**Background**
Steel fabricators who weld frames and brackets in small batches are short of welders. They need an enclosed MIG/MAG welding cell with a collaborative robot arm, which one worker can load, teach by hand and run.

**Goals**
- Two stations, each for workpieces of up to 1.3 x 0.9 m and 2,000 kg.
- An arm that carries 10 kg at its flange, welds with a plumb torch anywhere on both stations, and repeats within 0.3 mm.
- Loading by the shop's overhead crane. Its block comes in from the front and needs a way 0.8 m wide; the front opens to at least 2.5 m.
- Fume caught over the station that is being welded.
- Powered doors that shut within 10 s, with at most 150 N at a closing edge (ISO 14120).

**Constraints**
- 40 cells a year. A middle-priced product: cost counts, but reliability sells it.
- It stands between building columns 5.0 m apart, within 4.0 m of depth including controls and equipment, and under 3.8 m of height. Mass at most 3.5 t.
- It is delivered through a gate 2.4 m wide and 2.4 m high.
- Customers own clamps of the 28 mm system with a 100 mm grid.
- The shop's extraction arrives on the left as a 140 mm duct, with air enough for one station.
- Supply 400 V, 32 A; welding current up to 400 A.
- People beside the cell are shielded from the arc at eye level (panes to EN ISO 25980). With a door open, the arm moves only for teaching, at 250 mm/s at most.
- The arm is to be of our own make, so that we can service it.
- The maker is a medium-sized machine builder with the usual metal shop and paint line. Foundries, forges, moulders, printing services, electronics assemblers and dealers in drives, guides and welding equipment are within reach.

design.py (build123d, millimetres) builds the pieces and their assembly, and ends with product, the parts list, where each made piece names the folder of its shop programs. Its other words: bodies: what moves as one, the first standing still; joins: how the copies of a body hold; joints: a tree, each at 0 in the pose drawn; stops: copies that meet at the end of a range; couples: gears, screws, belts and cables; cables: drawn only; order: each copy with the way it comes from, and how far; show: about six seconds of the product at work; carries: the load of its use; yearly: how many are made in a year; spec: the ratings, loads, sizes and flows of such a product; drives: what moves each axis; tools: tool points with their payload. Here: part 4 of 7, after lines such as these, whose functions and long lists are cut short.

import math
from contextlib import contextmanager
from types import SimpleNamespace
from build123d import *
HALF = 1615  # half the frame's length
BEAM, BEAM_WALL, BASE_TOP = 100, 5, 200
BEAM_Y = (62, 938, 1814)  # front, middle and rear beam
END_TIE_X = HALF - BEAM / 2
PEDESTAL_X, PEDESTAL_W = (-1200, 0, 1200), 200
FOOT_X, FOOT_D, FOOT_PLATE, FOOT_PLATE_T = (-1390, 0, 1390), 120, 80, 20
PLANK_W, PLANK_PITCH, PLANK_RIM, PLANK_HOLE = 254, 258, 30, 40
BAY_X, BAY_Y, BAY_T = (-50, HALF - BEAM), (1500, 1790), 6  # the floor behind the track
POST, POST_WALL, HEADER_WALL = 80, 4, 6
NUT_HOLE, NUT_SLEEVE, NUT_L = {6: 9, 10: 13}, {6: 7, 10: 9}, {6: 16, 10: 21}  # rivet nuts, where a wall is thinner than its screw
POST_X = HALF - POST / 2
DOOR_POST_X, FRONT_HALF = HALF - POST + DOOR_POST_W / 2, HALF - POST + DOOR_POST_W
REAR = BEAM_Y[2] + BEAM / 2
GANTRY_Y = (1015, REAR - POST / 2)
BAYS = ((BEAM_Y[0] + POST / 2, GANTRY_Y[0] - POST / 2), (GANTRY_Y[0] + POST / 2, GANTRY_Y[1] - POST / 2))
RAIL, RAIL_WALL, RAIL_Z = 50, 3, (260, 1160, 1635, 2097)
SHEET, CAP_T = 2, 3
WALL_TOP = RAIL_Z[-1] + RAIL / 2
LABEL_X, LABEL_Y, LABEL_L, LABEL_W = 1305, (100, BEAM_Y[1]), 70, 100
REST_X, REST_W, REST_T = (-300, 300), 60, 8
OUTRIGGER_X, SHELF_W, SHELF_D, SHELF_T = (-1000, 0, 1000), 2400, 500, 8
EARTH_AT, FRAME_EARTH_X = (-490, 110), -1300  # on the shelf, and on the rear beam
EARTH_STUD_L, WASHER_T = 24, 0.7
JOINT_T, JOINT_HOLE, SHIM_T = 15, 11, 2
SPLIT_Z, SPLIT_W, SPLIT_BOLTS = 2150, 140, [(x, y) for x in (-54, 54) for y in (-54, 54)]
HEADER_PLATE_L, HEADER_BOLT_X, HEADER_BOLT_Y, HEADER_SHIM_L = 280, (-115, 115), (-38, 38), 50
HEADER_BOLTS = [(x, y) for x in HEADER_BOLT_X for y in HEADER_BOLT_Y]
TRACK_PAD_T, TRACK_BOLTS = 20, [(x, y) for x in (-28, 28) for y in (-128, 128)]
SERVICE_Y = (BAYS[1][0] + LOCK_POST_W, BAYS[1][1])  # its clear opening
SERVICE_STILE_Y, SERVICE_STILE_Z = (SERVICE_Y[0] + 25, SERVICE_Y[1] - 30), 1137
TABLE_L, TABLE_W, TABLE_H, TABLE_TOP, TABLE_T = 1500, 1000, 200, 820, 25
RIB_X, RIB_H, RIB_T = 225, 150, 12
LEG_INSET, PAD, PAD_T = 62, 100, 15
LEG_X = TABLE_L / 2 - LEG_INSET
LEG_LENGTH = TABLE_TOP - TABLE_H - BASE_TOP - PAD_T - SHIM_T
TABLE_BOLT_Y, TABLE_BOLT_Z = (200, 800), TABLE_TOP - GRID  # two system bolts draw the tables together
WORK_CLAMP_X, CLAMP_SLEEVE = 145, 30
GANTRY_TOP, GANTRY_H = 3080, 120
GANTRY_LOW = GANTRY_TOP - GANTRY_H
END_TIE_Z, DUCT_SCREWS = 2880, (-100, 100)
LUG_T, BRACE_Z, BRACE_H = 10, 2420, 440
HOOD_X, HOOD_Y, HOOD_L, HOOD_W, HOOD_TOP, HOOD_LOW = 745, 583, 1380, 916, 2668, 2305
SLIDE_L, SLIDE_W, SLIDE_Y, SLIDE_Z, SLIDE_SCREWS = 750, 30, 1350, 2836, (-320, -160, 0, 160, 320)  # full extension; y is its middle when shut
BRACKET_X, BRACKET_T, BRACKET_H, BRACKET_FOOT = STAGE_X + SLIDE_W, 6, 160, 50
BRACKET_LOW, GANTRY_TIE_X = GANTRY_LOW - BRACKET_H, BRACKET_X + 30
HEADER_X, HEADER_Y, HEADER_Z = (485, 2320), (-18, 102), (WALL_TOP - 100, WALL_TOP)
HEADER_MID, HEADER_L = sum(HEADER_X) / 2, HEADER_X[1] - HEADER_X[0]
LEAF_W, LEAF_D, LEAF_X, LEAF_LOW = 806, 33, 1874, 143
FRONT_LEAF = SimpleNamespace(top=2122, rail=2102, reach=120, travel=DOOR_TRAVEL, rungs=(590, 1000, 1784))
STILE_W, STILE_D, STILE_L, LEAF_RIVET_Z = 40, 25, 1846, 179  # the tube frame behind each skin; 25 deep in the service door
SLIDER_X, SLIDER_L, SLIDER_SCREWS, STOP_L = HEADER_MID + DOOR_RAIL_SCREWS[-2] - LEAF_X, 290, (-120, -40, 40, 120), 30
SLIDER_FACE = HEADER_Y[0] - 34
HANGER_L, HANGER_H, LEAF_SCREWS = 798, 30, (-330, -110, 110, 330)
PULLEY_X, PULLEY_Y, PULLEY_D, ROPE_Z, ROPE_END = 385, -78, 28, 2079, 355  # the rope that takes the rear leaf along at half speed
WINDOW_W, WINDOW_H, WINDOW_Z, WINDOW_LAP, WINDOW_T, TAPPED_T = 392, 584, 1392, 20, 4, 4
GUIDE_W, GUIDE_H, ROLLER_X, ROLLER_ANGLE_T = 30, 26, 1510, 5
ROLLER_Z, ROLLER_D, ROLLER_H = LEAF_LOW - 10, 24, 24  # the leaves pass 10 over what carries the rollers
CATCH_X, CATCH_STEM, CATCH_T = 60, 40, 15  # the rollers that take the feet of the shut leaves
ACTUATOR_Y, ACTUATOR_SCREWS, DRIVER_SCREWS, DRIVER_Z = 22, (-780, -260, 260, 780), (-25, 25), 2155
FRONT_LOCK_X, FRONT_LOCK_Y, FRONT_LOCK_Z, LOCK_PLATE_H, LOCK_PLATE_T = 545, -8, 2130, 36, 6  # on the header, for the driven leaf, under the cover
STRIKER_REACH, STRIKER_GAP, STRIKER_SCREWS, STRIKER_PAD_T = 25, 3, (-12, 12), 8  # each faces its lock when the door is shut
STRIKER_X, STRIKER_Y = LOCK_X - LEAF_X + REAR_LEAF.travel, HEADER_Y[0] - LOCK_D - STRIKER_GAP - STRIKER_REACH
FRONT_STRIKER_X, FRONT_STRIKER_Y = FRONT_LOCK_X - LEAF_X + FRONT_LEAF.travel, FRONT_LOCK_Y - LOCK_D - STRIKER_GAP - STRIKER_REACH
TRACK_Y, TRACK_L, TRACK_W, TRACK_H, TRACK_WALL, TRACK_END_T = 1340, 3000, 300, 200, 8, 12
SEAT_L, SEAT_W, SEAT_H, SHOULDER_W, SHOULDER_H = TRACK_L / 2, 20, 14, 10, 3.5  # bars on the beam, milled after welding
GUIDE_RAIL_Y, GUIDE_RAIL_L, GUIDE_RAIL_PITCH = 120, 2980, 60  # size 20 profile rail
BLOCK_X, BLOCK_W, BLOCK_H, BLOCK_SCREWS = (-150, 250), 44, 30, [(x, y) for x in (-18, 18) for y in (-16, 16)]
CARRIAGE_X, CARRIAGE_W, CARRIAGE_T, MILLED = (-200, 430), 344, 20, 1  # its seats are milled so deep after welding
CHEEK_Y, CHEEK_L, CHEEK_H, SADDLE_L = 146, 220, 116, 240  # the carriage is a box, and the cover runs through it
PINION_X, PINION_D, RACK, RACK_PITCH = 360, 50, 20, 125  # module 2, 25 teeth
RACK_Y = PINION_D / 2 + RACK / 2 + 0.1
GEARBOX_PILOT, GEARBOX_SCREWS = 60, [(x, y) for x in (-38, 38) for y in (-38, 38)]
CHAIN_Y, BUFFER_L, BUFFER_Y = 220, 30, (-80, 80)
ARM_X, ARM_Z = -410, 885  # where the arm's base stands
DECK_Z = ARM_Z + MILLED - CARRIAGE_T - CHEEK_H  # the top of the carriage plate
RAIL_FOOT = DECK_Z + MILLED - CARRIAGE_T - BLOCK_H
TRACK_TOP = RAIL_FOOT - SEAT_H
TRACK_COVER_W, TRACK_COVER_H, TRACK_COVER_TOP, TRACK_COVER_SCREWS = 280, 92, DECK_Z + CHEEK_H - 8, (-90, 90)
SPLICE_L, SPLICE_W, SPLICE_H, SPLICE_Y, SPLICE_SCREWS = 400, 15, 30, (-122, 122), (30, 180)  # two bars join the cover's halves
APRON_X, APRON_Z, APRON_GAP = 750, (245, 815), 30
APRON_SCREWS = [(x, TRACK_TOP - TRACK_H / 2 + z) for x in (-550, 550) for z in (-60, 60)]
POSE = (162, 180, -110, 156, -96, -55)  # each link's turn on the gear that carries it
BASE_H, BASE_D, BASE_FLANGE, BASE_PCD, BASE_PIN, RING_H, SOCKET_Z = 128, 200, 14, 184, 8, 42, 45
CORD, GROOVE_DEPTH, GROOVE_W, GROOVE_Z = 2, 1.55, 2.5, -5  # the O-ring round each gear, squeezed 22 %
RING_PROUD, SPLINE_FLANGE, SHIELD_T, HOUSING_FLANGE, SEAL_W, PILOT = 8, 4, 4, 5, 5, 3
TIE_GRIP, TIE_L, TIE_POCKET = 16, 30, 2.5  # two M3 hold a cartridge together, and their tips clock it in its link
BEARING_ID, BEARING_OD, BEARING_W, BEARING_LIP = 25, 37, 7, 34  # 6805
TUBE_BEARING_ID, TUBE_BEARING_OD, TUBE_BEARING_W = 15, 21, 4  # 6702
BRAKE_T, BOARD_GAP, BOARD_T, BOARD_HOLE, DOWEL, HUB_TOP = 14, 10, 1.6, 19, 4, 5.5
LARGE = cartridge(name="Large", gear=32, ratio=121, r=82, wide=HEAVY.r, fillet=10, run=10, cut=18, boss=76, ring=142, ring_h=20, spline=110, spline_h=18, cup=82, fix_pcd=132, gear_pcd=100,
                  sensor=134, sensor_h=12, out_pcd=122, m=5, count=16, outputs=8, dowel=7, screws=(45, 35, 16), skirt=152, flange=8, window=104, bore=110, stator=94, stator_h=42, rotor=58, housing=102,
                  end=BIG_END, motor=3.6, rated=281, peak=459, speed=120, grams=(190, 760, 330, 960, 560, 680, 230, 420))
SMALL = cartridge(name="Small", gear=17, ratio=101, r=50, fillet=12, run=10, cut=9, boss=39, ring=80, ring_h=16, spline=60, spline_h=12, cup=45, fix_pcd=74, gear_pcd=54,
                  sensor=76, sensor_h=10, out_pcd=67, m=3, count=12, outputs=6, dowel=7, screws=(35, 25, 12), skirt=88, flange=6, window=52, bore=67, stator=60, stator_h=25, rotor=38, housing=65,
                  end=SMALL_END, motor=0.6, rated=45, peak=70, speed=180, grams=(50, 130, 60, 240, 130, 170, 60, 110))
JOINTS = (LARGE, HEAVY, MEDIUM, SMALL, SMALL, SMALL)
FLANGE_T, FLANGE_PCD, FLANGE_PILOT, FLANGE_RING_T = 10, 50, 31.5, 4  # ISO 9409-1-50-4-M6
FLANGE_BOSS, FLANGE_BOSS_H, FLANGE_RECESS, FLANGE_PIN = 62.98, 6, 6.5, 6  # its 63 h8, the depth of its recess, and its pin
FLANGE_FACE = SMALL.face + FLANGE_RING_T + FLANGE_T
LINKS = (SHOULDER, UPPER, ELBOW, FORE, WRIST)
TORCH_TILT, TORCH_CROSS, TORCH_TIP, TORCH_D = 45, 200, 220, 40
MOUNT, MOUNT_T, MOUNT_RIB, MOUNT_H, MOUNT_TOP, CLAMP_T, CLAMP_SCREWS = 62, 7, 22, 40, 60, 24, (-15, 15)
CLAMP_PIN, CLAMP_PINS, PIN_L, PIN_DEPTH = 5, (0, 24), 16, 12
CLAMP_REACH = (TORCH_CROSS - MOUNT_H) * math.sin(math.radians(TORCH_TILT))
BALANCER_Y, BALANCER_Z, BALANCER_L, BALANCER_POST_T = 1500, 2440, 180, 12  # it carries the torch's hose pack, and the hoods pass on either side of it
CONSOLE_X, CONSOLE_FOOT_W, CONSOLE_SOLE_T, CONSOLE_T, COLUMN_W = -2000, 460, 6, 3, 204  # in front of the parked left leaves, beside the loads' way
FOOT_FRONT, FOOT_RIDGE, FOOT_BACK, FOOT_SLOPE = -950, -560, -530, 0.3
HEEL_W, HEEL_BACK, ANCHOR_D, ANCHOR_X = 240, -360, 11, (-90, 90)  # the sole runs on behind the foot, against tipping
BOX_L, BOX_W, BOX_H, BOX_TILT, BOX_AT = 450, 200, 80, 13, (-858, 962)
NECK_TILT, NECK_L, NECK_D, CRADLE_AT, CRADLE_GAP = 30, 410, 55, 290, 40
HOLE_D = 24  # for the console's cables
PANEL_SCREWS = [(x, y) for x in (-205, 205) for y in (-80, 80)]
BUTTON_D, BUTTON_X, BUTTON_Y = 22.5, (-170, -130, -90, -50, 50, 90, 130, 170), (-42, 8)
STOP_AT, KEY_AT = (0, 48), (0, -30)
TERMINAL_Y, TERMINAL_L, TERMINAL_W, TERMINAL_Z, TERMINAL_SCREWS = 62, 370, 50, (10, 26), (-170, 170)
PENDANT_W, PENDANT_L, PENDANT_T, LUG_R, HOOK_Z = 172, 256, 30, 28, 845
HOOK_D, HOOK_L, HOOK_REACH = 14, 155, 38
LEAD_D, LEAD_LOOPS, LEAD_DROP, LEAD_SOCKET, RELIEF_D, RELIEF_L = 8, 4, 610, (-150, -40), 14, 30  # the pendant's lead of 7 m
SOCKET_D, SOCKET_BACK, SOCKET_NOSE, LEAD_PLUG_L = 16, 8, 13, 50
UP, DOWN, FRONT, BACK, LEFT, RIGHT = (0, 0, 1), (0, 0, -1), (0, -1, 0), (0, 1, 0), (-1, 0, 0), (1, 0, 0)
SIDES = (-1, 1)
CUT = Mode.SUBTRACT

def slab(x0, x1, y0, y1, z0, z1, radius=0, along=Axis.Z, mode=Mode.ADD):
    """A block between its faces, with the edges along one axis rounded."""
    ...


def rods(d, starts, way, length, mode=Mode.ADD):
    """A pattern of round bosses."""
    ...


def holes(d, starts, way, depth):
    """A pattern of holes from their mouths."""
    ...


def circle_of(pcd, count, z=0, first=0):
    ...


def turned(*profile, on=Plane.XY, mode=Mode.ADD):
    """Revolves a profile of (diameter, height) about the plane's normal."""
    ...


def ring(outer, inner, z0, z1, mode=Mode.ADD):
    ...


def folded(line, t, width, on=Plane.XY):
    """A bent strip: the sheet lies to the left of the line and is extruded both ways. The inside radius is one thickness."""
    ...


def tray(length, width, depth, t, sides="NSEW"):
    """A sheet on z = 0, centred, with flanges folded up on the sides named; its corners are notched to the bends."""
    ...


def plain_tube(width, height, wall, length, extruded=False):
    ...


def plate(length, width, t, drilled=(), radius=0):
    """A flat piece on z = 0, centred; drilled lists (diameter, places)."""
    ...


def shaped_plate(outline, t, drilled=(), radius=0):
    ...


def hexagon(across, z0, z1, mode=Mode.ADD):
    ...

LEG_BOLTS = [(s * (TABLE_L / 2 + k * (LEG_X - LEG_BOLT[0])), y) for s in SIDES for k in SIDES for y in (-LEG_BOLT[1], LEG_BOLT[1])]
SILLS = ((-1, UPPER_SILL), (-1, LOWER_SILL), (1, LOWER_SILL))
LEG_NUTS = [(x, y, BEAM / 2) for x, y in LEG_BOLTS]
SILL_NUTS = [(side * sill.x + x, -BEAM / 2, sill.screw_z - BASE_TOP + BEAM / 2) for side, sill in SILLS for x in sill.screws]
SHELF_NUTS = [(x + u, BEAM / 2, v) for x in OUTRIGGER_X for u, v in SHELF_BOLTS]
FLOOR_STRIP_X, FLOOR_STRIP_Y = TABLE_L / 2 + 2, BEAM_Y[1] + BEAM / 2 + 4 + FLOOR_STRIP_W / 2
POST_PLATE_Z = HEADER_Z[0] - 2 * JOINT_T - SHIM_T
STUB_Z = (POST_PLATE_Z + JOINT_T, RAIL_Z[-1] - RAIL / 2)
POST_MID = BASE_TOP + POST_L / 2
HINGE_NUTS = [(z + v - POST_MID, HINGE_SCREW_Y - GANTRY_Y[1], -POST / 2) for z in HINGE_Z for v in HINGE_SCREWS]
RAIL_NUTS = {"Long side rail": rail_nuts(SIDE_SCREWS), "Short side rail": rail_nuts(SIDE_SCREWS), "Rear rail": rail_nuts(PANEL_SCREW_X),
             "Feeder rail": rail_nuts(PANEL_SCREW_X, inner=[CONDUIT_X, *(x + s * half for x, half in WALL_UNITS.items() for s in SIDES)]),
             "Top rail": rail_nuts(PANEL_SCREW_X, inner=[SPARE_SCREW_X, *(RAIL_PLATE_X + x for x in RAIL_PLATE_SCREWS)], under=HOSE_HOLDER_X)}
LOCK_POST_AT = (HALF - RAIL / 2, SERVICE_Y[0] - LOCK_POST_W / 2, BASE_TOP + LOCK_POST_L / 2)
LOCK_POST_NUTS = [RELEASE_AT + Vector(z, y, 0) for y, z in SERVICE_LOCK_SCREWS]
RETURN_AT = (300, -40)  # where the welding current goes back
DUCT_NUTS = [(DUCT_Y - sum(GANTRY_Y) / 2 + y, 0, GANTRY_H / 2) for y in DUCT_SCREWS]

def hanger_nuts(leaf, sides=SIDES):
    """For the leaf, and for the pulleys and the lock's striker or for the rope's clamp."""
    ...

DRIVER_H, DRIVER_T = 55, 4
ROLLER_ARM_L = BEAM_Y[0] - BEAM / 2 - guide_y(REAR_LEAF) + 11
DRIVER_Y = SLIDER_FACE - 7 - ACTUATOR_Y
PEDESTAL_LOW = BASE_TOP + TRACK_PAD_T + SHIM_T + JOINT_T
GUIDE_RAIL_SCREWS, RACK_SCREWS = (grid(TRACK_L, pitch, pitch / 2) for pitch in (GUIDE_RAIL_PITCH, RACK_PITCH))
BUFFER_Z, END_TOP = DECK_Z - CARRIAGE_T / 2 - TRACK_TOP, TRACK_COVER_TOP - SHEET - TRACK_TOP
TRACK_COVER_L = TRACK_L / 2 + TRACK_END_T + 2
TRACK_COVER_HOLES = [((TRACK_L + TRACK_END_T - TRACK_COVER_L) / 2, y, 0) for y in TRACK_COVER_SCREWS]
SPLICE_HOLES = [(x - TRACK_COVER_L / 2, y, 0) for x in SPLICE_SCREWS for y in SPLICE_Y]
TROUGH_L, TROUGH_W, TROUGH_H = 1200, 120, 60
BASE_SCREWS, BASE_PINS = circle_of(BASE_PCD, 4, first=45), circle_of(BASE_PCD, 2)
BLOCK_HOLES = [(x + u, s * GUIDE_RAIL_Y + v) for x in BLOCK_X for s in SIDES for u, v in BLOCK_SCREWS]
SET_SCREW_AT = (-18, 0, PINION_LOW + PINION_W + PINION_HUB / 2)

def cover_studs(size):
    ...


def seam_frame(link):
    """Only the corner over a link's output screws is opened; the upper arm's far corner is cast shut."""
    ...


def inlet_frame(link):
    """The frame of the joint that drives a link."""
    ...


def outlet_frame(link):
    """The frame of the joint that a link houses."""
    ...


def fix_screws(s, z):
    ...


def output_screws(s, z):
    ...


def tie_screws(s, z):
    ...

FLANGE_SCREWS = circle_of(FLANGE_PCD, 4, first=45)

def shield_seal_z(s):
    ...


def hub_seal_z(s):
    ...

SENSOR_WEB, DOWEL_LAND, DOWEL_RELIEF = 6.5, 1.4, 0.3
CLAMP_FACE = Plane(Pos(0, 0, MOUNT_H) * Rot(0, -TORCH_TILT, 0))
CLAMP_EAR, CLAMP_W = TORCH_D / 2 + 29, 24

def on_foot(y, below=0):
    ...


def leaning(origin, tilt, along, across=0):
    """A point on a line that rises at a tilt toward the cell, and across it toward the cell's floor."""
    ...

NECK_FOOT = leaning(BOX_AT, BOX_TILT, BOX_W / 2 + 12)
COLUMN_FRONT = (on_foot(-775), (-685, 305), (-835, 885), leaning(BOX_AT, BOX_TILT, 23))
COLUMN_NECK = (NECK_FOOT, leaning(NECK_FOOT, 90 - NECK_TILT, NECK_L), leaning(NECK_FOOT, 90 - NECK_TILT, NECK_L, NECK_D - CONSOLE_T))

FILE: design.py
COLUMN_BACK = (leaning(NECK_FOOT, 90 - NECK_TILT, NECK_L, NECK_D), leaning(NECK_FOOT, 90 - NECK_TILT, -100, NECK_D), on_foot(-590))
FOOT_LINE = (on_foot(FOOT_FRONT), on_foot(FOOT_RIDGE), (FOOT_BACK, CONSOLE_SOLE_T + 0.6))


def make_console_sole():
    """Drawn in the cell's y. With its heel the console stands a push of 110 N at the pendant's stop; two holes take floor anchors."""
    x, back = CONSOLE_FOOT_W / 2 + 4, FOOT_BACK + 6
    half = [(x, FOOT_FRONT - 6), (x, back), (HEEL_W / 2, back), (HEEL_W / 2, HEEL_BACK)]
    return shaped_plate(half + [(-u, v) for u, v in half[::-1]], CONSOLE_SOLE_T, [(ANCHOR_D, [(u, HEEL_BACK - 30) for u in ANCHOR_X])], radius=6)


def make_console_foot():
    with BuildPart() as foot:
        folded(FOOT_LINE[::-1], CONSOLE_T, CONSOLE_FOOT_W - 2 * CONSOLE_T)
    return foot.part


def make_foot_cheek():
    return shaped_plate([(FOOT_FRONT, CONSOLE_SOLE_T), *FOOT_LINE[:2], (FOOT_BACK, CONSOLE_SOLE_T)], CONSOLE_T)


def make_column_side():
    return shaped_plate([*COLUMN_FRONT, *COLUMN_NECK[:2], *COLUMN_BACK], CONSOLE_T)


def short_of(line, start, end):
    """A line cut back at its ends, for the weld's gap."""
    points = [Vector(*p) for p in line]
    first, last = points[0] + (points[1] - points[0]).normalized() * start, points[-1] + (points[-2] - points[-1]).normalized() * end
    return [(first.X, first.Y), *line[1:-1], (last.X, last.Y)]


def column_face(line, z):
    """The plane of a straight piece of the column's wall at a height, looking out of it."""
    (y0, z0), (y1, z1) = line
    return Plane((y0 + (y1 - y0) * (z - z0) / (z1 - z0), z, 0), x_dir=UP, z_dir=(z0 - z1, y1 - y0, 0))


HOOK_FACE, LEAD_FACE = column_face(COLUMN_FRONT[1:3], HOOK_Z), column_face(COLUMN_BACK[1:], 200)
HOOK_X = COLUMN_W / 2 - 16


def make_column_front():
    with BuildPart() as front:
        folded(short_of(COLUMN_FRONT, 3, 1)[::-1], CONSOLE_T, COLUMN_W)
    return front.part


def make_column_neck():
    with BuildPart() as neck:
        folded(short_of(COLUMN_NECK, 1, 0.5)[::-1], CONSOLE_T, COLUMN_W)
    return neck.part


def make_column_back():
    with BuildPart() as back:
        folded(short_of(COLUMN_BACK, 0.5, 1)[::-1], CONSOLE_T, COLUMN_W)
        holes(HOLE_D, [LEAD_FACE.origin], -LEAD_FACE.z_dir, CONSOLE_T)
    return back.part


BOX_PLUG = (-BOX_L / 2, 0, BOX_H / 2)


def make_button_box():
    with BuildPart() as box:
        tray(BOX_L, BOX_W, BOX_H, SHEET)
        holes(HOLE_D, [(0, TERMINAL_Y, 0)], UP, SHEET)
        holes(4.5, [(x, TERMINAL_Y, 0) for x in TERMINAL_SCREWS], UP, SHEET)
        holes(SOCKET_D + 0.5, [(*LEAD_SOCKET, 0)], UP, SHEET)
        holes(HOLE_D, [BOX_PLUG], RIGHT, SHEET)
    return box.part


def make_box_plug():
    with BuildPart() as plug:
        turned((0, -4), (HOLE_D + 6, -3), (HOLE_D + 8, 0), (HOLE_D, 0), (HOLE_D, SHEET), (HOLE_D + 1.4, SHEET), (HOLE_D - 2, SHEET + 3), (0, SHEET + 3))
    return plug.part


def make_pendant_socket():
    """Its flange lies under z = 0."""
    with BuildPart() as socket:
        rods(SOCKET_D, [(0, 0, -SOCKET_NOSE)], UP, SOCKET_NOSE + SOCKET_BACK)
        hexagon(20, -3, 0)
    return socket.part


def make_socket_nut():
    with BuildPart() as nut:
        hexagon(20, 0, 4)
        holes(SOCKET_D, [(0, 0, 0)], UP, 4)
    return nut.part


def make_pendant_plug():
    """Keyed, with a coupling nut; the origin is the socket's."""
    with BuildPart() as plug:
        turned((0, -SOCKET_NOSE), (SOCKET_D, -SOCKET_NOSE), (SOCKET_D, -5), (20, -5), (20, 12 - LEAD_PLUG_L), (13, -LEAD_PLUG_L), (0, -LEAD_PLUG_L))
    return plug.part


def make_terminal_block():
    """The console's cable enters it from below, between its feet."""
    with BuildPart() as block:
        slab(-TERMINAL_L / 2, TERMINAL_L / 2, -TERMINAL_W / 2, TERMINAL_W / 2, *TERMINAL_Z, 3)
        rods(16, [(x, 0, SHEET) for x in TERMINAL_SCREWS], UP, TERMINAL_Z[0])
        holes(4, [(x, 0, SHEET) for x in TERMINAL_SCREWS], UP, 12)
    return block.part


def make_panel_bar():
    return plate(20, BOX_W - 2 * SHEET, TAPPED_T, [(4, [(0, y) for _, y in PANEL_SCREWS[:2]])])


BUTTONS = [(x, y) for y in BUTTON_Y for x in BUTTON_X]


def make_button_panel():
    return plate(BOX_L, BOX_W, SHEET, [(BUTTON_D, [*BUTTONS, STOP_AT, KEY_AT]), (4.5, PANEL_SCREWS)], radius=3)


def make_cradle_spacer():
    return plain_tube(POST, POST, POST_WALL, CRADLE_GAP)


PENDANT_STOP = (0, PENDANT_L / 2 + LUG_R, PENDANT_T - 14)


def make_pendant_cradle():
    """Its tongue lies behind the pendant's stop and takes the blow on it."""
    with BuildPart() as cradle:
        tray(PENDANT_W + 2 * SHEET + 4, PENDANT_L, 24, SHEET, "SEW")
        slab(2 - LUG_R, LUG_R - 2, 0, PENDANT_STOP[1] + LUG_R, 0, SHEET, 18)
        holes(8, [(0, 0, 0)], UP, SHEET)  # the spacer's vent
        slab(-RELIEF_D, RELIEF_D, -PENDANT_L / 2, SHEET - PENDANT_L / 2, SHEET + (PENDANT_T - RELIEF_D) / 2 - 1, 24, mode=CUT)  # the lead lifts out with the pendant
    return cradle.part


def panel_stem():
    turned((0, -45), (BUTTON_D - 0.2, -45), (BUTTON_D - 0.2, -SHEET), (BUTTON_D, -SHEET), (BUTTON_D, 0), (29, 0), (29, 4), (0, 4))


def make_push_button():
    with BuildPart() as button:
        panel_stem()
        turned((0, 4), (27, 4), (26, 9), (22, 9), (21, 11), (0, 11))
    return button.part


def make_key_switch():
    with BuildPart() as switch:
        panel_stem()
        rods(26, [(0, 0, 4)], UP, 10)
        slab(-2, 2, -12, 12, 14, 34, 1.5)
    return switch.part


def mushroom(on):
    turned((0, 4), (22, 4), (22, 22), (40, 24), (40, 33), (30, 40), (0, 42), on=on)


def make_stop_button():
    with BuildPart() as button:
        panel_stem()
        mushroom(Plane.XY)
    return button.part


def make_pendant():
    with BuildPart() as pendant:
        slab(-PENDANT_W / 2, PENDANT_W / 2, -PENDANT_L / 2, PENDANT_L / 2, 0, PENDANT_T, 14)
        chamfer(pendant.faces().sort_by(Axis.Z)[0].edges(), 3)
        slab(-LUG_R, LUG_R, PENDANT_L / 2 - 24, PENDANT_STOP[1] + LUG_R, 0, PENDANT_STOP[2] + 4, 18)
        slab(9 - PENDANT_W / 2, PENDANT_W / 2 - 9, 11 - PENDANT_L / 2, PENDANT_L / 2 - 11, PENDANT_T - 1, PENDANT_T, 5, mode=CUT)
        turned((0, 0), (RELIEF_D, 0), (RELIEF_D, 10), (LEAD_D + 2, RELIEF_L), (0, RELIEF_L), on=Plane((0, -PENDANT_L / 2, PENDANT_T / 2), z_dir=FRONT))  # strain relief
    return pendant.part


def make_pendant_screen():
    with BuildPart() as screen:
        slab(10 - PENDANT_W / 2, PENDANT_W / 2 - 10, 12 - PENDANT_L / 2, PENDANT_L / 2 - 12, PENDANT_T - 1, PENDANT_T, 4)
    return screen.part


def make_pendant_stop():
    with BuildPart() as stop:
        mushroom(Plane(PENDANT_STOP))
    return stop.part


def make_cable_hook():
    with BuildPart() as hook:
        rods(20, [(0, 0, 0)], UP, 50)
        turned((0, 0), (HOOK_D, 0), (HOOK_D, HOOK_L), (50, HOOK_L), (50, HOOK_L + 7), (0, HOOK_L + 7), on=Plane((0, 0, HOOK_REACH), z_dir=LEFT))
    return hook.part


# ================================================================ standard parts
def make_cap_screw(d, length):
    """ISO 4762."""
    head, key = {3: (5.5, 2.5), 4: (7, 3), 5: (8.5, 4), 6: (10, 5), 8: (13, 6)}[d]
    with BuildPart() as screw:
        turned((0, -length), (d, -length), (d, 0), (head, 0), (head, 0.9 * d), (head - 0.2 * d, d), (0, d))
        hexagon(key, 0.45 * d, d, CUT)
    return screw.part


def make_button_screw(d, length):
    """ISO 7380."""
    head, key = {3: (5.7, 2), 4: (7.6, 2.5), 5: (9.5, 3), 6: (10.5, 4), 8: (14, 5)}[d]
    with BuildPart() as screw:
        turned((0, -length), (d, -length), (d, 0), (head, 0), (head, 0.08 * d), (0.9 * head, 0.22 * d), (0.5 * head, 0.55 * d), (0, 0.55 * d))
        hexagon(key, 0.2 * d, 0.55 * d, CUT)
    return screw.part


def make_leg_bolt(length=35):
    """ISO 4017 M10."""
    with BuildPart() as bolt:
        hexagon(16, 0, 6.4)
        rods(10, [(0, 0, 0)], DOWN, length)
    return bolt.part


def make_module_bolt():
    return make_leg_bolt(25)


def make_header_bolt():
    return make_leg_bolt(30)


def make_toothed_washer():
    """DIN 6798 A 6.4, drawn without its teeth"""
    with BuildPart() as washer:
        ring(11, 6.4, 0, WASHER_T)
    return washer.part


def make_dowel(d, length):
    """ISO 2338."""
    with BuildPart() as pin:
        rods(d, [(0, 0, 0)], UP, length)
        chamfer(pin.edges().filter_by(GeomType.CIRCLE), d / 10)
    return pin.part


def make_set_screw():
    """ISO 4026 M5 x 8."""
    with BuildPart() as screw:
        rods(5, [(0, 0, 0)], DOWN, 8)
        chamfer(screw.edges().sort_by(Axis.Z)[0], 0.6)
        hexagon(2.5, -3, 0, CUT)
    return screw.part


def make_rivet_nut(d):
    """Flush and knurled; its small countersunk rim and the fold that setting raises behind the wall are left out"""
    with BuildPart() as nut:
        turned((d + 1, 0), (NUT_HOLE[d], 0), (NUT_HOLE[d], -NUT_L[d]), (d, -NUT_L[d]), (d, -NUT_SLEEVE[d]), (d + 1, -NUT_SLEEVE[d]))
    return nut.part


FOOT_SEAT = BASE_TOP - BEAM - FOOT_PLATE_T


def make_levelling_foot():
    """With its lock nut drawn up."""
    with BuildPart() as foot:
        turned((0, 0), (FOOT_D, 0), (FOOT_D, 12), (FOOT_D - 24, 26), (40, 40), (20, 42), (20, FOOT_SEAT + 50), (0, FOOT_SEAT + 50))
        hexagon(30, FOOT_SEAT - 10, FOOT_SEAT)
    return foot.part


def make_rivet():
    with BuildPart() as rivet:
        turned((0, -6.4), (4, -5.8), (7, -4), (4, -4), (4, 0), (7, 0), (4, 1.8), (0, 2.4))
    return rivet.part


# ================================================================ where each copy goes, in the order of assembly
PLACES, BODIES, JOINS, STEPS = {}, {"frame": []}, [], [[]]
HARDWARE = {}


def stand(origin, x=RIGHT, z=UP):
    return Plane(origin, x_dir=x, z_dir=z).location


def facing(origin, way):
    return Plane(origin, z_dir=way).location


def side_on(x, y=0, z=0):
    """For a piece drawn in (y, z); its thickness goes to the right."""
    return stand((x, y, z), BACK, RIGHT)


def face_on(x, y, z):
    """For a piece drawn in (x, z); its thickness goes to the front."""
    return stand((x, y, z), RIGHT, FRONT)


def across(x, y, z):
    return stand((x, y, z), BACK)


def upright(x, y, z):
    return stand((x, y, z), UP, LEFT)


def spot(place, *point):
    return [round(v, 3) for v in (place * Pos(*point)).position]


def aim(place, way=UP):
    return [round(v, 6) for v in (place * Pos(way)).position - place.position]


def place(piece, where, body="frame"):
    PLACES.setdefault(piece, []).append(where)
    name = f"{piece}-{len(PLACES[piece])}"
    BODIES.setdefault(body, []).append(name)
    return name


def step(names, come, travel=250):
    way = {"path": come} if isinstance(come[0], (list, tuple)) else {"from": list(come), "travel": travel}
    STEPS[-1].append({"put": list(names), **way})


def put(piece, where, come=UP, body="frame", to=(), join="weld", travel=250):
    name = place(piece, where, body)
    step([name], come, travel)
    JOINS.extend([name, other, join] for other in to)
    return name


def put_unit(parts, come=UP, travel=250):
    """The parts of one bought unit: (piece, place, body)."""
    names = [place(*part) for part in parts]
    step(names, come, travel)
    return names


def screw(kind, d, length, on, points, way=UP, body="frame", clear=50):
    """Screws at points of a frame; way is where their heads look. Those of the arm, the track and the doors get medium threadlocker."""
    piece = f"{kind} screw M{d}x{length}"
    HARDWARE[piece] = f"{'ISO4762' if kind == 'Cap' else 'ISO7380'} M{d}x{length}"
    step([place(piece, on * facing(p, way), body) for p in points], aim(on, way), length + clear)


def earthed(length, on, points, way):
    """M6 screws on toothed washers, which bite through a sheet's coat and bond it to the bare thread under it."""
    step([place("Toothed washer", on * facing(p, way)) for p in points], aim(on, way), 20)
    screw("Button", 6, length, on, [Vector(p) + Vector(way) * WASHER_T for p in points], way)


def bonding_stud(where, host, body="frame"):
    put("Bonding stud", where, aim(where), body, [host], travel=30)


def bolts(piece, on, points, way=UP, clear=110):
    """M10 bolts at points of a frame, at 45 Nm."""
    step([place(piece, on * facing(p, way)) for p in points], aim(on, way), clear)


def dowel(d, length, on, points, host, body):
    """Pressed into their host, from the points upward."""
    piece = f"Dowel {d}x{length}"
    HARDWARE[piece] = f"ISO2338 {d}x{length}"
    for point in points:
        put(piece, on * Pos(*point), aim(on), body, [host], "press", 30)


def rivet_nuts(host, nuts, d=6, body="frame"):
    """Set in a piece after coating; nuts gives their places on it by the way they look."""
    piece, count = host.rsplit("-", 1)
    on = PLACES[piece][int(count) - 1]
    for way, points in nuts.items():
        names = [place(f"Rivet nut M{d}", on * facing(p, way), body) for p in points]
        step(names, aim(on, way), 30)
        JOINS.extend([name, host, "crimp"] for name in names)


def all_of(piece):
    return [f"{piece}-{k + 1}" for k in range(len(PLACES[piece]))]


@contextmanager
def group(name, come, travel=250):
    """What is built aside, and then put in as one."""
    STEPS.append([])
    yield
    steps = STEPS.pop()
    STEPS[-1].append({"group": name, "steps": steps})
    step(["@" + name], come, travel)


CELL = Location()
HAND = {-1: "left", 1: "right"}
FRAME_EARTH = facing((FRAME_EARTH_X, REAR, BASE_TOP - BEAM / 2), BACK)
# An earth strap leads from a stud on the frame to a stud on each module that is bolted or hinged to it
BONDS = {"track": (facing((PEDESTAL_X[0], TRACK_Y + 220, BASE_TOP), UP), facing((PEDESTAL_X[0], TRACK_Y + PEDESTAL_W / 2, 330), BACK)),
         "tables": (facing((POST - HALF, GANTRY_Y[0], 480), RIGHT), facing((LEG_INSET - TABLE_L, BEAM_Y[1] + POST / 2, 330), BACK)),
         "gantry": [facing((POST - HALF, GANTRY_Y[0], SPLIT_Z + s * 70), RIGHT) for s in SIDES],
         "service door": (facing((POST_X - 20, SERVICE_Y[1], 400), FRONT), facing((HALF - STILE_D, SERVICE_STILE_Y[1], 600), LEFT)),
         **{f"{HAND[side]} header": [facing((side * (DOOR_POST_X + 45), HEADER_Y[1], z), BACK) for z in (POST_PLATE_Z - 50, sum(HEADER_Z) / 2)] for side in SIDES}}


def lay_frame():
    """The largest module, one weldment that is 2070 high: base, posts and wall rails."""
    z = BASE_TOP - BEAM / 2
    beams = [put(piece, Pos(0, y, z)) for piece, y in zip(("Front beam", "Middle beam", "Rear beam"), BEAM_Y)]
    ties = {(bay, x): put("Base tie", across(x, sum(BEAM_Y[bay:bay + 2]) / 2, z), to=beams[bay:bay + 2])
            for bay, places in enumerate(((-END_TIE_X, 0, END_TIE_X), (-END_TIE_X, *PEDESTAL_X, END_TIE_X))) for x in places}
    for beam, y, half in zip(beams, BEAM_Y, (FRONT_HALF, HALF, HALF)):
        for side in SIDES:
            put("Base cap", side_on(side * half - CAP_T * (side < 0), y, z), (side, 0, 0), to=[beam])
        for x in FOOT_X:
            put("Foot plate", Pos(x, y, BASE_TOP - BEAM - FOOT_PLATE_T), DOWN, to=[beam], travel=40)
    for side, s in SILLS:
        for x in REST_X:
            put("Sill rest", Pos(side * s.x + x, BEAM_Y[0] - (BEAM + REST_W) / 2, s.z - s.high / 2 - REST_T), FRONT, to=beams[:1])
    put("Catch bracket", Pos(0, 0, ROLLER_Z - CATCH_T), FRONT, to=beams[:1])
    for side in SIDES:
        put("Roller arm", across(side * ROLLER_X, BEAM_Y[0] - BEAM / 2 - ROLLER_ARM_L / 2, ROLLER_Z - 8), FRONT, to=beams[:1])
        for k, piece in enumerate(("Front plank", "Floor plank", "Floor plank"), -1):
            put(piece, stand((side * END_TIE_X / 2, sum(BEAM_Y[:2]) / 2 + k * PLANK_PITCH, BASE_TOP), z=DOWN), to=[ties[0, 0], ties[0, side * END_TIE_X]])
        strip = stand((side * FLOOR_STRIP_X, FLOOR_STRIP_Y, BASE_TOP + SHEET * (side < 0)), (side, 0, 0), (0, 0, side))
        put("Floor strip", strip, to=[ties[1, 0], ties[1, side * PEDESTAL_X[-1]]])
    put("Bay floor", Pos(sum(BAY_X) / 2, sum(BAY_Y) / 2, BASE_TOP), to=[beams[2], ties[1, 0], ties[1, PEDESTAL_X[-1]]])
    for x in PEDESTAL_X:
        put("Track pad", Pos(x, TRACK_Y, BASE_TOP), to=[ties[1, x]])
    posts = {}
    for side in SIDES:
        x, wall, out = side * POST_X, side * (HALF - RAIL / 2), (side, 0, 0)
        door = put("Door post", upright(side * DOOR_POST_X, BEAM_Y[0], (BASE_TOP + POST_PLATE_Z) / 2), to=beams[:1])
        top = put("Post plate", Pos(side * DOOR_POST_X, sum(HEADER_Y) / 2, POST_PLATE_Z), to=[door])
        bonding_stud(BONDS[f"{HAND[side]} header"][0], door)
        stub = put("Rail stub", upright(wall, HEADER_Y[1] + RAIL / 2, sum(STUB_Z) / 2), to=[top])
        put("Door jamb", side_on(side * (HALF - POST + 12) - CAP_T / 2), FRONT, to=[door])
        pieces = ("Gantry post", "Gantry post" if side < 0 else "Hinge post")
        posts[side] = [put(piece, upright(x, y, POST_MID), to=[under]) for piece, y, under in zip(pieces, GANTRY_Y, (ties[1, side * END_TIE_X], beams[2]))]
        for post, y in zip(posts[side], GANTRY_Y):
            put("Post flange", Pos(x, y, SPLIT_Z - JOINT_T), to=[post])
        for z in RAIL_Z:
            rail = lambda bay: stand((wall, sum(bay) / 2, z), (0, -side, 0))
            put("Long side rail", rail(BAYS[0]), out, to=[stub if z == RAIL_Z[-1] else door, posts[side][0]])
            if side < 0:
                put("Short side rail", rail(BAYS[1]), out, to=posts[side])
    lock_post = put("Lock post", upright(*LOCK_POST_AT), RIGHT, to=[ties[1, END_TIE_X], posts[1][0]])
    put("Door lintel", across(LOCK_POST_AT[0], sum(BAYS[1]) / 2, RAIL_Z[-1]), RIGHT, to=[lock_post, *posts[1]])
    for piece, z in zip(("Rear rail", "Rear rail", "Feeder rail", "Top rail"), RAIL_Z):
        put(piece, Pos(0, REAR - RAIL / 2, z), BACK, to=[posts[side][1] for side in SIDES])
    bonding_stud(FRAME_EARTH, beams[2])
    for module, host in (("track", ties[1, PEDESTAL_X[0]]), ("tables", posts[-1][0]), ("gantry", posts[-1][0]), ("service door", posts[1][1])):
        bonding_stud(BONDS[module][0], host)
    rivet_nuts(beams[0], {FRONT: SILL_NUTS})
    for beam, nuts in zip(beams, ({UP: LEG_NUTS}, {UP: LEG_NUTS}, {BACK: SHELF_NUTS})):
        rivet_nuts(beam, nuts, 10)
    for piece, nuts in {**RAIL_NUTS, "Hinge post": {DOWN: HINGE_NUTS}, "Lock post": {DOWN: LOCK_POST_NUTS}}.items():
        for host in all_of(piece):
            rivet_nuts(host, nuts)
    for beam, y in zip(beams, LABEL_Y):
        for side in SIDES:
            put("Label plate", Pos(side * LABEL_X, y, BASE_TOP), to=[beam], join="glue")
    step([place("Levelling foot", Pos(x, y, 0)) for y in BEAM_Y for x in FOOT_X], DOWN, 70)


def lay_shelf():
    z, face = BASE_TOP - BEAM / 2, REAR + JOINT_T
    with group("shelf", BACK):
        shelf = put("Shelf", Pos(0, REAR + SHELF_D / 2 + 10, BASE_TOP))
        for x in OUTRIGGER_X:
            outrigger = put("Outrigger", across(x, (face + REAR + SHELF_D) / 2, z), DOWN, to=[shelf])
            put("Outrigger plate", face_on(x, face, z), FRONT, to=[outrigger])
    bolts("Leg bolt", CELL, [(x, face, z + v) for x, _, v in SHELF_NUTS], BACK)


def lay_header(side):
    y, z, foot = sum(HEADER_Y) / 2, sum(HEADER_Z) / 2, Pos(side * DOOR_POST_X, sum(HEADER_Y) / 2, POST_PLATE_Z)
    step([place("Header shim", foot * Pos(x, 0, JOINT_T)) for x in HEADER_BOLT_X], UP)
    with group(f"{HAND[side]} header", UP):
        header = put(f"{HAND[side].title()} header", Pos(side * HEADER_MID, y, z))
        for end in SIDES:
            put("Header cap", side_on(side * HEADER_MID + end * HEADER_L / 2 - CAP_T * (end < 0), y, z), (end, 0, 0), to=[header])
        put("Header plate", foot * Pos(0, 0, JOINT_T + SHIM_T), DOWN, to=[header])
        put("Lock plate", face_on(side * FRONT_LOCK_X, FRONT_LOCK_Y + LOCK_PLATE_T, WALL_TOP + LOCK_PLATE_H / 2), to=[header])
        bonding_stud(BONDS[f"{HAND[side]} header"][1], header)
    bolts("Header bolt", foot, [(u, v, 0) for u, v in HEADER_BOLTS], DOWN)


def hood_side(side, end, y, z):
    """On the face of the bracket at one end of a hood: y points away from the hood, z up."""
    return stand((side * HOOD_X + end * BRACKET_X, y, z), (0, -end, 0))


def rail_line(side, end, y, z):
    """The same for a rail, whose x points to the back at either end."""
    return stand((side * HOOD_X + end * BRACKET_X, y, z), BACK, (0, 0, -end))

def lay_gantry():
    """Welded with its flanges bolted to the posts', then taken off for coating and shipping."""
    z = GANTRY_TOP - GANTRY_H / 2
    with group("gantry", UP):
        tops = [put("Gantry beam", Pos(0, y, z)) for y in GANTRY_Y]
        ties = {(side, end): put("Gantry tie", across(side * HOOD_X + end * GANTRY_TIE_X, sum(GANTRY_Y) / 2, z), to=tops) for side in SIDES for end in SIDES}
        put("Balancer post", face_on(0, BALANCER_Y + BALANCER_POST_T / 2, 0), DOWN, to=[ties[side, -side] for side in SIDES])
        for side in SIDES:
            x, out = side * POST_X, (side, 0, 0)
            legs = [put("Gantry leg", upright(x, y, (SPLIT_Z + JOINT_T + GANTRY_LOW) / 2), DOWN, to=[top]) for y, top in zip(GANTRY_Y, tops)]
            put("End tie", across(x, sum(GANTRY_Y) / 2, END_TIE_Z), out, to=legs)
            put("Cross brace", side_on(side * HALF - 6 * (side < 0), sum(GANTRY_Y) / 2, BRACE_Z), out, to=legs)
            if side < 0:
                bonding_stud(BONDS["gantry"][1], legs[0])
            for k, way in enumerate((FRONT, BACK)):
                put("Gantry flange", Pos(x, GANTRY_Y[k], SPLIT_Z), DOWN, to=[legs[k]])
                put("Gantry cap", side_on(side * HALF - CAP_T * (side < 0), GANTRY_Y[k], z), out, to=[tops[k]])
                y = GANTRY_Y[k] + way[1] * (POST + LUG_T) / 2 + side * LUG_T / 2
                put("Lifting lug", stand((side * HALF, y, GANTRY_TOP), out, (0, -side, 0)), way, to=[tops[k], legs[k]])
            for end in SIDES:
                face = hood_side(side, end, SLIDE_Y, GANTRY_LOW)
                bracket = put("Hood bracket", face, DOWN, to=[tops[0], ties[side, end]])
                for s in SIDES:
                    rib = face * side_on(s * (SLIDE_L / 2 - 15) - BRACKET_T / 2, BRACKET_T, BRACKET_T - BRACKET_H)
                    put("Bracket rib", rib, (end, 0, 0), to=[bracket, tops[0] if s == end else ties[side, end]], travel=60)
        for side in SIDES:
            rivet_nuts(ties[side, -1], {UP: DUCT_NUTS})
    bolts("Module bolt", CELL, [(side * POST_X + u, y + v, SPLIT_Z - JOINT_T) for side in SIDES for y in GANTRY_Y for u, v in SPLIT_BOLTS], DOWN)


CARRIAGE, DECK = Pos(ARM_X, TRACK_Y, ARM_Z), Pos(ARM_X, TRACK_Y, DECK_Z)


def lay_bed():
    """The track's weldment; the seats' shoulders lie inside the rails and behind the rack."""
    beam = put("Track beam", Pos(0, TRACK_Y, TRACK_TOP - TRACK_H / 2))
    for x in PEDESTAL_X:
        pedestal = put("Track pedestal", upright(x, TRACK_Y, (PEDESTAL_LOW + TRACK_TOP - TRACK_H) / 2), DOWN, to=[beam])
        put("Track foot", Pos(x, TRACK_Y, PEDESTAL_LOW - JOINT_T), DOWN, to=[pedestal])
        if x == PEDESTAL_X[0]:
            bonding_stud(BONDS["track"][1], pedestal)
    for side in SIDES:
        put("Chain trough", Pos(side * TROUGH_L / 2, TRACK_Y + (TRACK_W + TROUGH_W) / 2, TRACK_TOP - TRACK_H + 20), BACK, to=[beam])
        for piece, y, way in (("Rail seat", -GUIDE_RAIL_Y, RIGHT), ("Rail seat", GUIDE_RAIL_Y, LEFT), ("Rack seat", RACK_Y, RIGHT)):
            put(piece, stand((side * SEAT_L / 2, TRACK_Y + y, TRACK_TOP), way), to=[beam])
        put("Track end", side_on(side * TRACK_L / 2 - TRACK_END_T * (side < 0), TRACK_Y, TRACK_TOP), (side, 0, 0), to=[beam])


def lay_carriage():
    drive = DECK * Pos(PINION_X, 0, 0)
    with group("carriage", UP):
        deck = put("Carriage plate", DECK * Pos(0, 0, -CARRIAGE_T), body="carriage")
        cheeks = [put("Carriage cheek", DECK * face_on(0, side * CHEEK_Y + CARRIAGE_T * (side > 0), CHEEK_H / 2), UP, "carriage", [deck]) for side in SIDES]
        saddle = put("Carriage saddle", DECK * Pos(0, 0, CHEEK_H), UP, "carriage", cheeks)
        dowel(BASE_PIN, 24, CARRIAGE, [(x, y, -14) for x, y, _ in BASE_PINS], saddle, "carriage")
    screw("Cap", 5, 25, DECK, [(x, y, 0) for x, y in BLOCK_HOLES], body="carriage", clear=150)
    with group("track drive", UP):
        put_unit([("Track motor", drive, "carriage"), ("Track shaft", drive, "pinion")])
        put("Pinion", drive, DOWN, "pinion")
        put("Set screw", drive * facing(SET_SCREW_AT, LEFT), LEFT, "pinion", travel=20)
    screw("Cap", 6, 20, drive, [(x, y, 10) for x, y in GEARBOX_SCREWS], body="carriage", clear=150)


def lay_track():
    """Built and run in on the bench, then lifted in onto its shims before the gantry goes on."""
    bed = Pos(0, TRACK_Y, RAIL_FOOT)
    hidden = [x for x in GUIDE_RAIL_SCREWS if min(abs(x - ARM_X - u) for u in BLOCK_X) < GUIDE_RAIL_PITCH]  # the blocks are slid off these
    step([place("Track shim", Pos(x, TRACK_Y, BASE_TOP + TRACK_PAD_T)) for x in PEDESTAL_X], UP)
    with group("track", UP, SPLIT_Z):
        lay_bed()
        for y in (-GUIDE_RAIL_Y, GUIDE_RAIL_Y):
            _, *blocks = put_unit([("Guide rail", bed * Pos(0, y, 0), "frame"), *[("Guide block", bed * Pos(ARM_X + x, y, 0), "carriage") for x in BLOCK_X]])
            screw("Cap", 5, 16, bed, [(x, y, 9) for x in GUIDE_RAIL_SCREWS if x not in hidden])
            screw("Cap", 5, 16, bed, [(x, y, 9) for x in hidden])
            STEPS[-1][-1]["aside"] = {block: [2 * GUIDE_RAIL_PITCH, 0, 0] for block in blocks}
        put("Rack", bed * Pos(0, RACK_Y, 0))
        screw("Cap", 6, 20, bed, [(x, RACK_Y, 13) for x in RACK_SCREWS])
        lay_carriage()
        for y in BUFFER_Y:
            for side in SIDES:
                put("Track buffer", facing((side * TRACK_L / 2, TRACK_Y + y, TRACK_TOP + BUFFER_Z), (-side, 0, 0)), (-side, 0, 0), travel=60)
    bolts("Leg bolt", CELL, [(x + u, TRACK_Y + v, PEDESTAL_LOW) for x in PEDESTAL_X for u, v in TRACK_BOLTS])
    for side in SIDES:
        face, middle = TRACK_Y - TRACK_W / 2, sum(APRON_Z) / 2
        step([place("Apron post", facing((side * APRON_X + x, face, z), FRONT)) for x, z in APRON_SCREWS], FRONT, 30)
        apron = face_on(side * APRON_X, face - APRON_GAP, middle)
        put("Track apron", apron, FRONT, travel=80)
        screw("Button", 6, 10, apron, [(x, z - middle, SHEET) for x, z in APRON_SCREWS])


def lay_track_cover():
    """Inside the finished walls: the left half, with the bars, is laid on beside the carriage and slid through it; the right half is laid on the bars."""
    left, right = (stand((side * TRACK_COVER_L / 2, TRACK_Y, TRACK_COVER_TOP), (side, 0, 0), DOWN) for side in SIDES)
    by_the_doors = [(0, 0, 200), (0, -500, 0), (-200, 0, 0), (0, -1400, 0)]
    with group("left track cover", [(TRACK_COVER_L + ARM_X + SADDLE_L / 2 + 30, 0, 0), *by_the_doors]):
        step([place("Splice bar", Pos(0, TRACK_Y + y, TRACK_COVER_TOP - SHEET - SPLICE_H / 2)) for y in SPLICE_Y], UP)
        put("Track cover", left)
        screw("Button", 6, 10, left, SPLICE_HOLES, DOWN)
    put("Track cover", right, by_the_doors)
    screw("Button", 6, 10, right, SPLICE_HOLES, DOWN)
    for half in (left, right):
        earthed(10, half, TRACK_COVER_HOLES, DOWN)


ARM_BODIES = ("carriage", "shoulder", "upper arm", "elbow", "forearm", "wrist", "flange")
MOUTHS, LINK_PLACES = [CARRIAGE * Pos(0, 0, BASE_H)], []
for link, angle in zip(LINKS, POSE):
    LINK_PLACES.append(MOUTHS[-1] * Rot(0, 0, angle) * inlet_frame(link).inverse())
    MOUTHS.append(LINK_PLACES[-1] * outlet_frame(link))
OUTPUTS = [mouth * Rot(0, 0, angle) for mouth, angle in zip(MOUTHS, POSE)]
TOOL = OUTPUTS[-1] * Pos(0, 0, FLANGE_FACE)
TORCH = TOOL * Pos(0, 0, TORCH_CROSS) * Rot(0, -TORCH_TILT, 0)
DRIVE_PARTS = []


def lay_cartridge(k):
    """One joint: built on the bench on its spigots and tied by two screws, plugged up on the slack of its leads, pushed into its link, screwed down, and topped with its torque sensor."""
    s, mouth, output, fixed, moving, rotor = JOINTS[k], MOUTHS[k], OUTPUTS[k], ARM_BODIES[k], ARM_BODIES[k + 1], f"J{k + 1} rotor"
    out, rear, n = aim(mouth), aim(mouth, DOWN), s.name
    at = lambda z: mouth * Pos(0, 0, z)

    def bearing(z):
        return put_unit([("Bearing inner ring", at(z), rotor), ("Bearing outer ring", at(z), fixed)], out, 120)

    put(f"{n} O-ring", at(GROOVE_Z + GROOVE_W / 2), out, fixed, travel=20)
    with group(f"J{k + 1} cartridge", out, 170):
        housing = put(f"{n} motor housing", mouth, out, fixed)
        stator = put(f"{n} stator", mouth, out, fixed, [housing], "glue", 120)
        inner, outer = bearing(s.wall_top - BEARING_W)
        with group(f"J{k + 1} rotor", out, 120):
            shaft = put(f"{n} rotor shaft", mouth, out, rotor)
            magnets = put(f"{n} rotor", mouth, rear, rotor, [shaft], "glue", 120)
            seat = at(s.brake_low - TUBE_BEARING_W)
            tube_inner, tube_outer = put_unit([("Tube bearing inner ring", seat, moving), ("Tube bearing outer ring", seat, rotor)], rear, 20)
        JOINS.extend([[inner, shaft, "press"], [outer, housing, "press"], [tube_outer, shaft, "press"]])
        inner, outer = bearing(s.front)
        with group(f"J{k + 1} shield", out, 120):
            shield = put(f"{n} bearing shield", mouth, out, fixed, [outer], "press")
            put("Shield seal", at(shield_seal_z(s)), out, fixed, [shield], "press", 20)
        _, _, _, wave, spline = put_unit([(f"{n} flexspline", mouth, fixed), (f"{n} output outer ring", mouth, fixed), (f"{n} output inner ring", output, moving),
                                          (f"{n} wave generator", mouth, rotor), (f"{n} circular spline", output, moving)], out, 120)
        screw("Cap", 3, TIE_L, mouth, tie_screws(s, s.ring_low + TIE_GRIP), body=fixed)
        # The disc is pressed on while the shaft's front end is still open and stands on an anvil, so that no force passes the bearings.
        _, disc = put_unit([(f"{s.end.name} brake", at(s.back), fixed), (f"{s.end.name} brake disc", at(s.back), rotor)], rear, 60)
        with group(f"J{k + 1} hub", out, 60):
            hub = put(f"{n} output hub", output, out, moving, [spline], "glue")
            put("Hub seal", at(hub_seal_z(s)), rear, moving, [hub], "press", 20)
        tube = put(f"{n} cable tube", output, out, moving, [hub], "glue", 170)
        JOINS.extend([[inner, shaft, "press"], [wave, shaft, "press"], [disc, shaft, "press"], [tube_inner, tube, "press"]])
        screw("Cap", 3, 20, mouth, circle_of(s.end.pcd, 3, s.brake_low), DOWN, fixed)
        put("Motor encoder ring", at(s.brake_low), rear, rotor, [shaft], "glue", 40)
        put("Output encoder ring", at(s.brake_low), rear, moving, [tube], "glue", 40)
        put(f"{s.end.driver} driver board", at(s.board_z) * Rot(180, 0, 0), rear, fixed, travel=40)
        screw("Button", 3, 6, mouth, circle_of(s.end.pcd, 3, s.board_z - BOARD_T, 60), DOWN, fixed)
    screw("Cap", s.m, s.screws[0], mouth, fix_screws(s, RING_PROUD), body=fixed)
    put(f"{n} torque sensor", output, out, moving, travel=60)
    screw("Cap", s.m, s.screws[1], output, circle_of(s.gear_pcd, s.count, s.spline_top + SENSOR_WEB), body=moving)
    DRIVE_PARTS.append(SimpleNamespace(stator=stator, rotor=magnets, wave=wave, spline=spline))


STRAP_PLACES = (LINK_PLACES[1] * stand((136, 0, 0), BACK, RIGHT), LINK_PLACES[3] * Pos(0, 0, -200) * Rot(0, 0, 150))
SOCKET = CARRIAGE * facing((0, LARGE.r, SOCKET_Z), BACK)


def lay_arm():
    with group("arm base", UP, 60):  # J1 is plugged up through the open foot
        base = put("Arm base", MOUTHS[0], body="carriage")
        put("Base ring", MOUTHS[0], UP, "carriage", [base], "glue")
        put("Base socket", SOCKET, BACK, "carriage", travel=40)
        lay_cartridge(0)
    screw("Cap", 8, 30, CARRIAGE, [(x, y, BASE_FLANGE) for x, y, _ in BASE_SCREWS], body="carriage", clear=160)
    for k, (s, output, body) in enumerate(zip(JOINTS, OUTPUTS, ARM_BODIES[1:])):
        if k:
            lay_cartridge(k)
        with group(body, aim(output), 60):
            link = put(body.capitalize(), LINK_PLACES[k], body=body) if k < len(LINKS) else put("Flange ring", output, body=body)
            put(f"{s.name} lip seal", output, aim(output, DOWN), body, [link], "press", 30)
        if k < len(LINKS):
            screw("Cap", s.m, s.screws[2], output, output_screws(s, s.face + s.flange), body=body, clear=LINKS[k].inlet + LINKS[k].corner.wide)  # by the cover's opening
    put("Tool flange", OUTPUTS[-1], aim(TOOL), "flange", travel=40)
    screw("Cap", 3, 16, OUTPUTS[-1], output_screws(SMALL, FLANGE_FACE - FLANGE_BOSS_H), body="flange")
    for link, where, body in zip(LINKS, LINK_PLACES, ARM_BODIES[1:]):
        size, seam = link.corner, where * seam_frame(link)
        studs = [place("Cover stud", seam * Pos(u, v, 0), body) for u, v in cover_studs(size)]
        step(studs, aim(seam), 60)
        put(f"{size.name} gasket", seam, aim(seam), body, travel=90)
        put(f"{size.name} cover", seam, aim(seam), body, studs, "snap", 90)
    face = TOOL * CLAMP_FACE.location
    with group("torch mount", aim(TOOL), 40):
        mount = put("Torch mount", TOOL, aim(TOOL), "flange")
        dowel(FLANGE_PIN, PIN_L, TOOL * Rot(180, 0, 0), [(FLANGE_PCD / 2, 0, 2 - PIN_DEPTH)], mount, "flange")
        dowel(CLAMP_PIN, PIN_L, face, [(x, 0, -PIN_L / 2) for x in CLAMP_PINS], mount, "flange")
    screw("Cap", 6, 16, TOOL, [(x, y, MOUNT_T) for x, y, _ in FLANGE_SCREWS], body="flange")
    clamp = put("Torch clamp", face, aim(face), "flange", travel=40)
    screw("Cap", 6, 35, face, [(x, 0, CLAMP_T) for x in CLAMP_SCREWS], body="flange")
    torch = put_unit([(piece, TORCH, "flange") for piece in ("Torch body", "Torch grip", "Torch neck", "Gas nozzle")], aim(TORCH), 300)
    screw("Cap", 5, 20, face, [(CLAMP_REACH + CLAMP_EAR - 9, -CLAMP_W / 2, CLAMP_T / 2)], FRONT, "flange")
    JOINS.append([clamp, torch[0], "clamp"])
    for body, where in zip(("upper arm", "forearm"), STRAP_PLACES):
        strap = place(f"{body.capitalize()} strap", where, body)
        STEPS[-1].append({"put": [strap], "in_place": "wound"})
        JOINS.append([strap, f"{body.capitalize()}-1", "clamp"])


WORKPIECE = Pos(-TABLE_L / 2, TABLE_W / 2, TABLE_TOP)
RETURNS = {side: facing((side * (TABLE_L / 2 - RIB_X) + RIB_T / 2, TABLE_W / 2 + RETURN_AT[0], TABLE_TOP - TABLE_T - RIB_H / 2 + RETURN_AT[1]), RIGHT) for side in SIDES}


def lay_table(side):
    x0, under, low = side * TABLE_L / 2, TABLE_TOP - TABLE_T, TABLE_TOP - TABLE_H
    feet = {(s, row): (x0 + s * LEG_X, TABLE_W / 2 + row * (TABLE_W / 2 - LEG_INSET)) for s in SIDES for row in SIDES}
    step([place("Leg shim", stand((x, y, BASE_TOP), (-s, 0, 0))) for (s, _), (x, y) in feet.items()], UP)
    with group(f"{HAND[side]} table", [(0, 0, 5), (0, -1200, 0)]):
        top = put("Table top", Pos(x0, TABLE_W / 2, under))
        sides = [put("Table side", stand((x0, TABLE_W / 2 + row * (TABLE_W / 2 - TABLE_T), (low + under) / 2), (-row, 0, 0), (0, row, 0)), DOWN, to=[top]) for row in SIDES]
        ends = [put("Table end", stand((x0 + s * (TABLE_L / 2 - TABLE_T), TABLE_W / 2, (low + under) / 2), (0, s, 0), (s, 0, 0)), DOWN, to=[top, *sides]) for s in SIDES]
        for s, end in zip(SIDES, ends):
            put("Table rib", side_on(x0 + s * RIB_X - RIB_T / 2, TABLE_W / 2, under - RIB_H / 2), DOWN, to=[top, *sides])
            for row, wall in zip(SIDES, sides):
                pad = put("Leg pad", Pos(x0 + s * (TABLE_L / 2 - TABLE_T - PAD / 2), TABLE_W / 2 + row * (TABLE_W / 2 - TABLE_T - PAD / 2), low), DOWN, to=[end, wall])
                x, y = feet[s, row]
                leg = put("Table leg", upright(x, y, low - LEG_LENGTH / 2), DOWN, to=[pad])
                put("Leg plate", stand((x, y, BASE_TOP + SHIM_T), (-s, 0, 0)), DOWN, to=[leg])
                if (side, s, row) == (-1, -1, 1):
                    bonding_stud(BONDS["tables"][1], leg)
        put("Return socket", RETURNS[side], RIGHT, travel=30)


def lay_tables():
    """The two are drawn together on one grid, and then bolted down on their shims."""
    for side in SIDES:
        lay_table(side)
    for piece, way in (("Table bolt", RIGHT), ("Table nut", LEFT)):
        step([place(piece, facing((way[0] * TABLE_T, y, TABLE_BOLT_Z), way)) for y in TABLE_BOLT_Y], [(way[0] * 160, 0, 0), (0, 0, -200), (0, -1200, 0)])
    bolts("Leg bolt", CELL, [(x, y + v, BASE_TOP + SHIM_T + PAD_T) for y in BEAM_Y[:2] for x, v in LEG_BOLTS])
    put("Work clamp", Pos(WORK_CLAMP_X, TABLE_T / 2, TABLE_TOP - TABLE_H), DOWN, to=["Table side-3"], join="magnet", travel=50)


def lay_hanger(side, leaf, body):
    x, top, low = side * LEAF_X, leaf.rail + HANGER_H / 2, leaf.rail - HANGER_H / 2
    with group(f"{body} hanger", FRONT):
        tube = put("Front hanger" if leaf is FRONT_LEAF else "Rear hanger", Pos(x, SLIDER_FACE - leaf.reach / 2, leaf.rail), body=body)
        if leaf is FRONT_LEAF:
            pad = Pos(x + side * FRONT_STRIKER_X, FRONT_STRIKER_Y, top)
            put("Door driver", face_on(x + side * SLIDER_X, ACTUATOR_Y + DRIVER_Y, top + DRIVER_H / 2), UP, body, [tube])
            put("Striker pad", pad, UP, body, [tube])
            striker, length = pad * Pos(0, 0, STRIKER_PAD_T) * Rot(0, 180, 0), 12
        else:
            striker, length = Pos(x + side * STRIKER_X, STRIKER_Y, low), 20
        rivet_nuts(tube, hanger_nuts(leaf, [side]), body=body)
        if leaf is FRONT_LEAF:
            put("Rope nipple", facing((x + side * ROPE_END, PULLEY_Y - PULLEY_D / 2, low), DOWN), DOWN, body, travel=20)
        else:
            step([place("Rope pulley", Pos(x + s * PULLEY_X, PULLEY_Y, top), body) for s in SIDES], UP, 20)
        put("Lock striker", striker, aim(striker, DOWN), body, travel=30)
        screw("Button", 6, length, striker, [(u, 0, -6) for u in STRIKER_SCREWS], DOWN, body)
    screw("Button", 8, 12, CELL, [(x + side * SLIDER_X + u, SLIDER_FACE - RAIL_WALL, leaf.rail) for u in SLIDER_SCREWS], FRONT, body, clear=150)
    if leaf is FRONT_LEAF:
        screw("Button", 6, 12, CELL, [(x + side * SLIDER_X + u, ACTUATOR_Y + DRIVER_Y - DRIVER_T, DRIVER_Z) for u in DRIVER_SCREWS], FRONT, body)
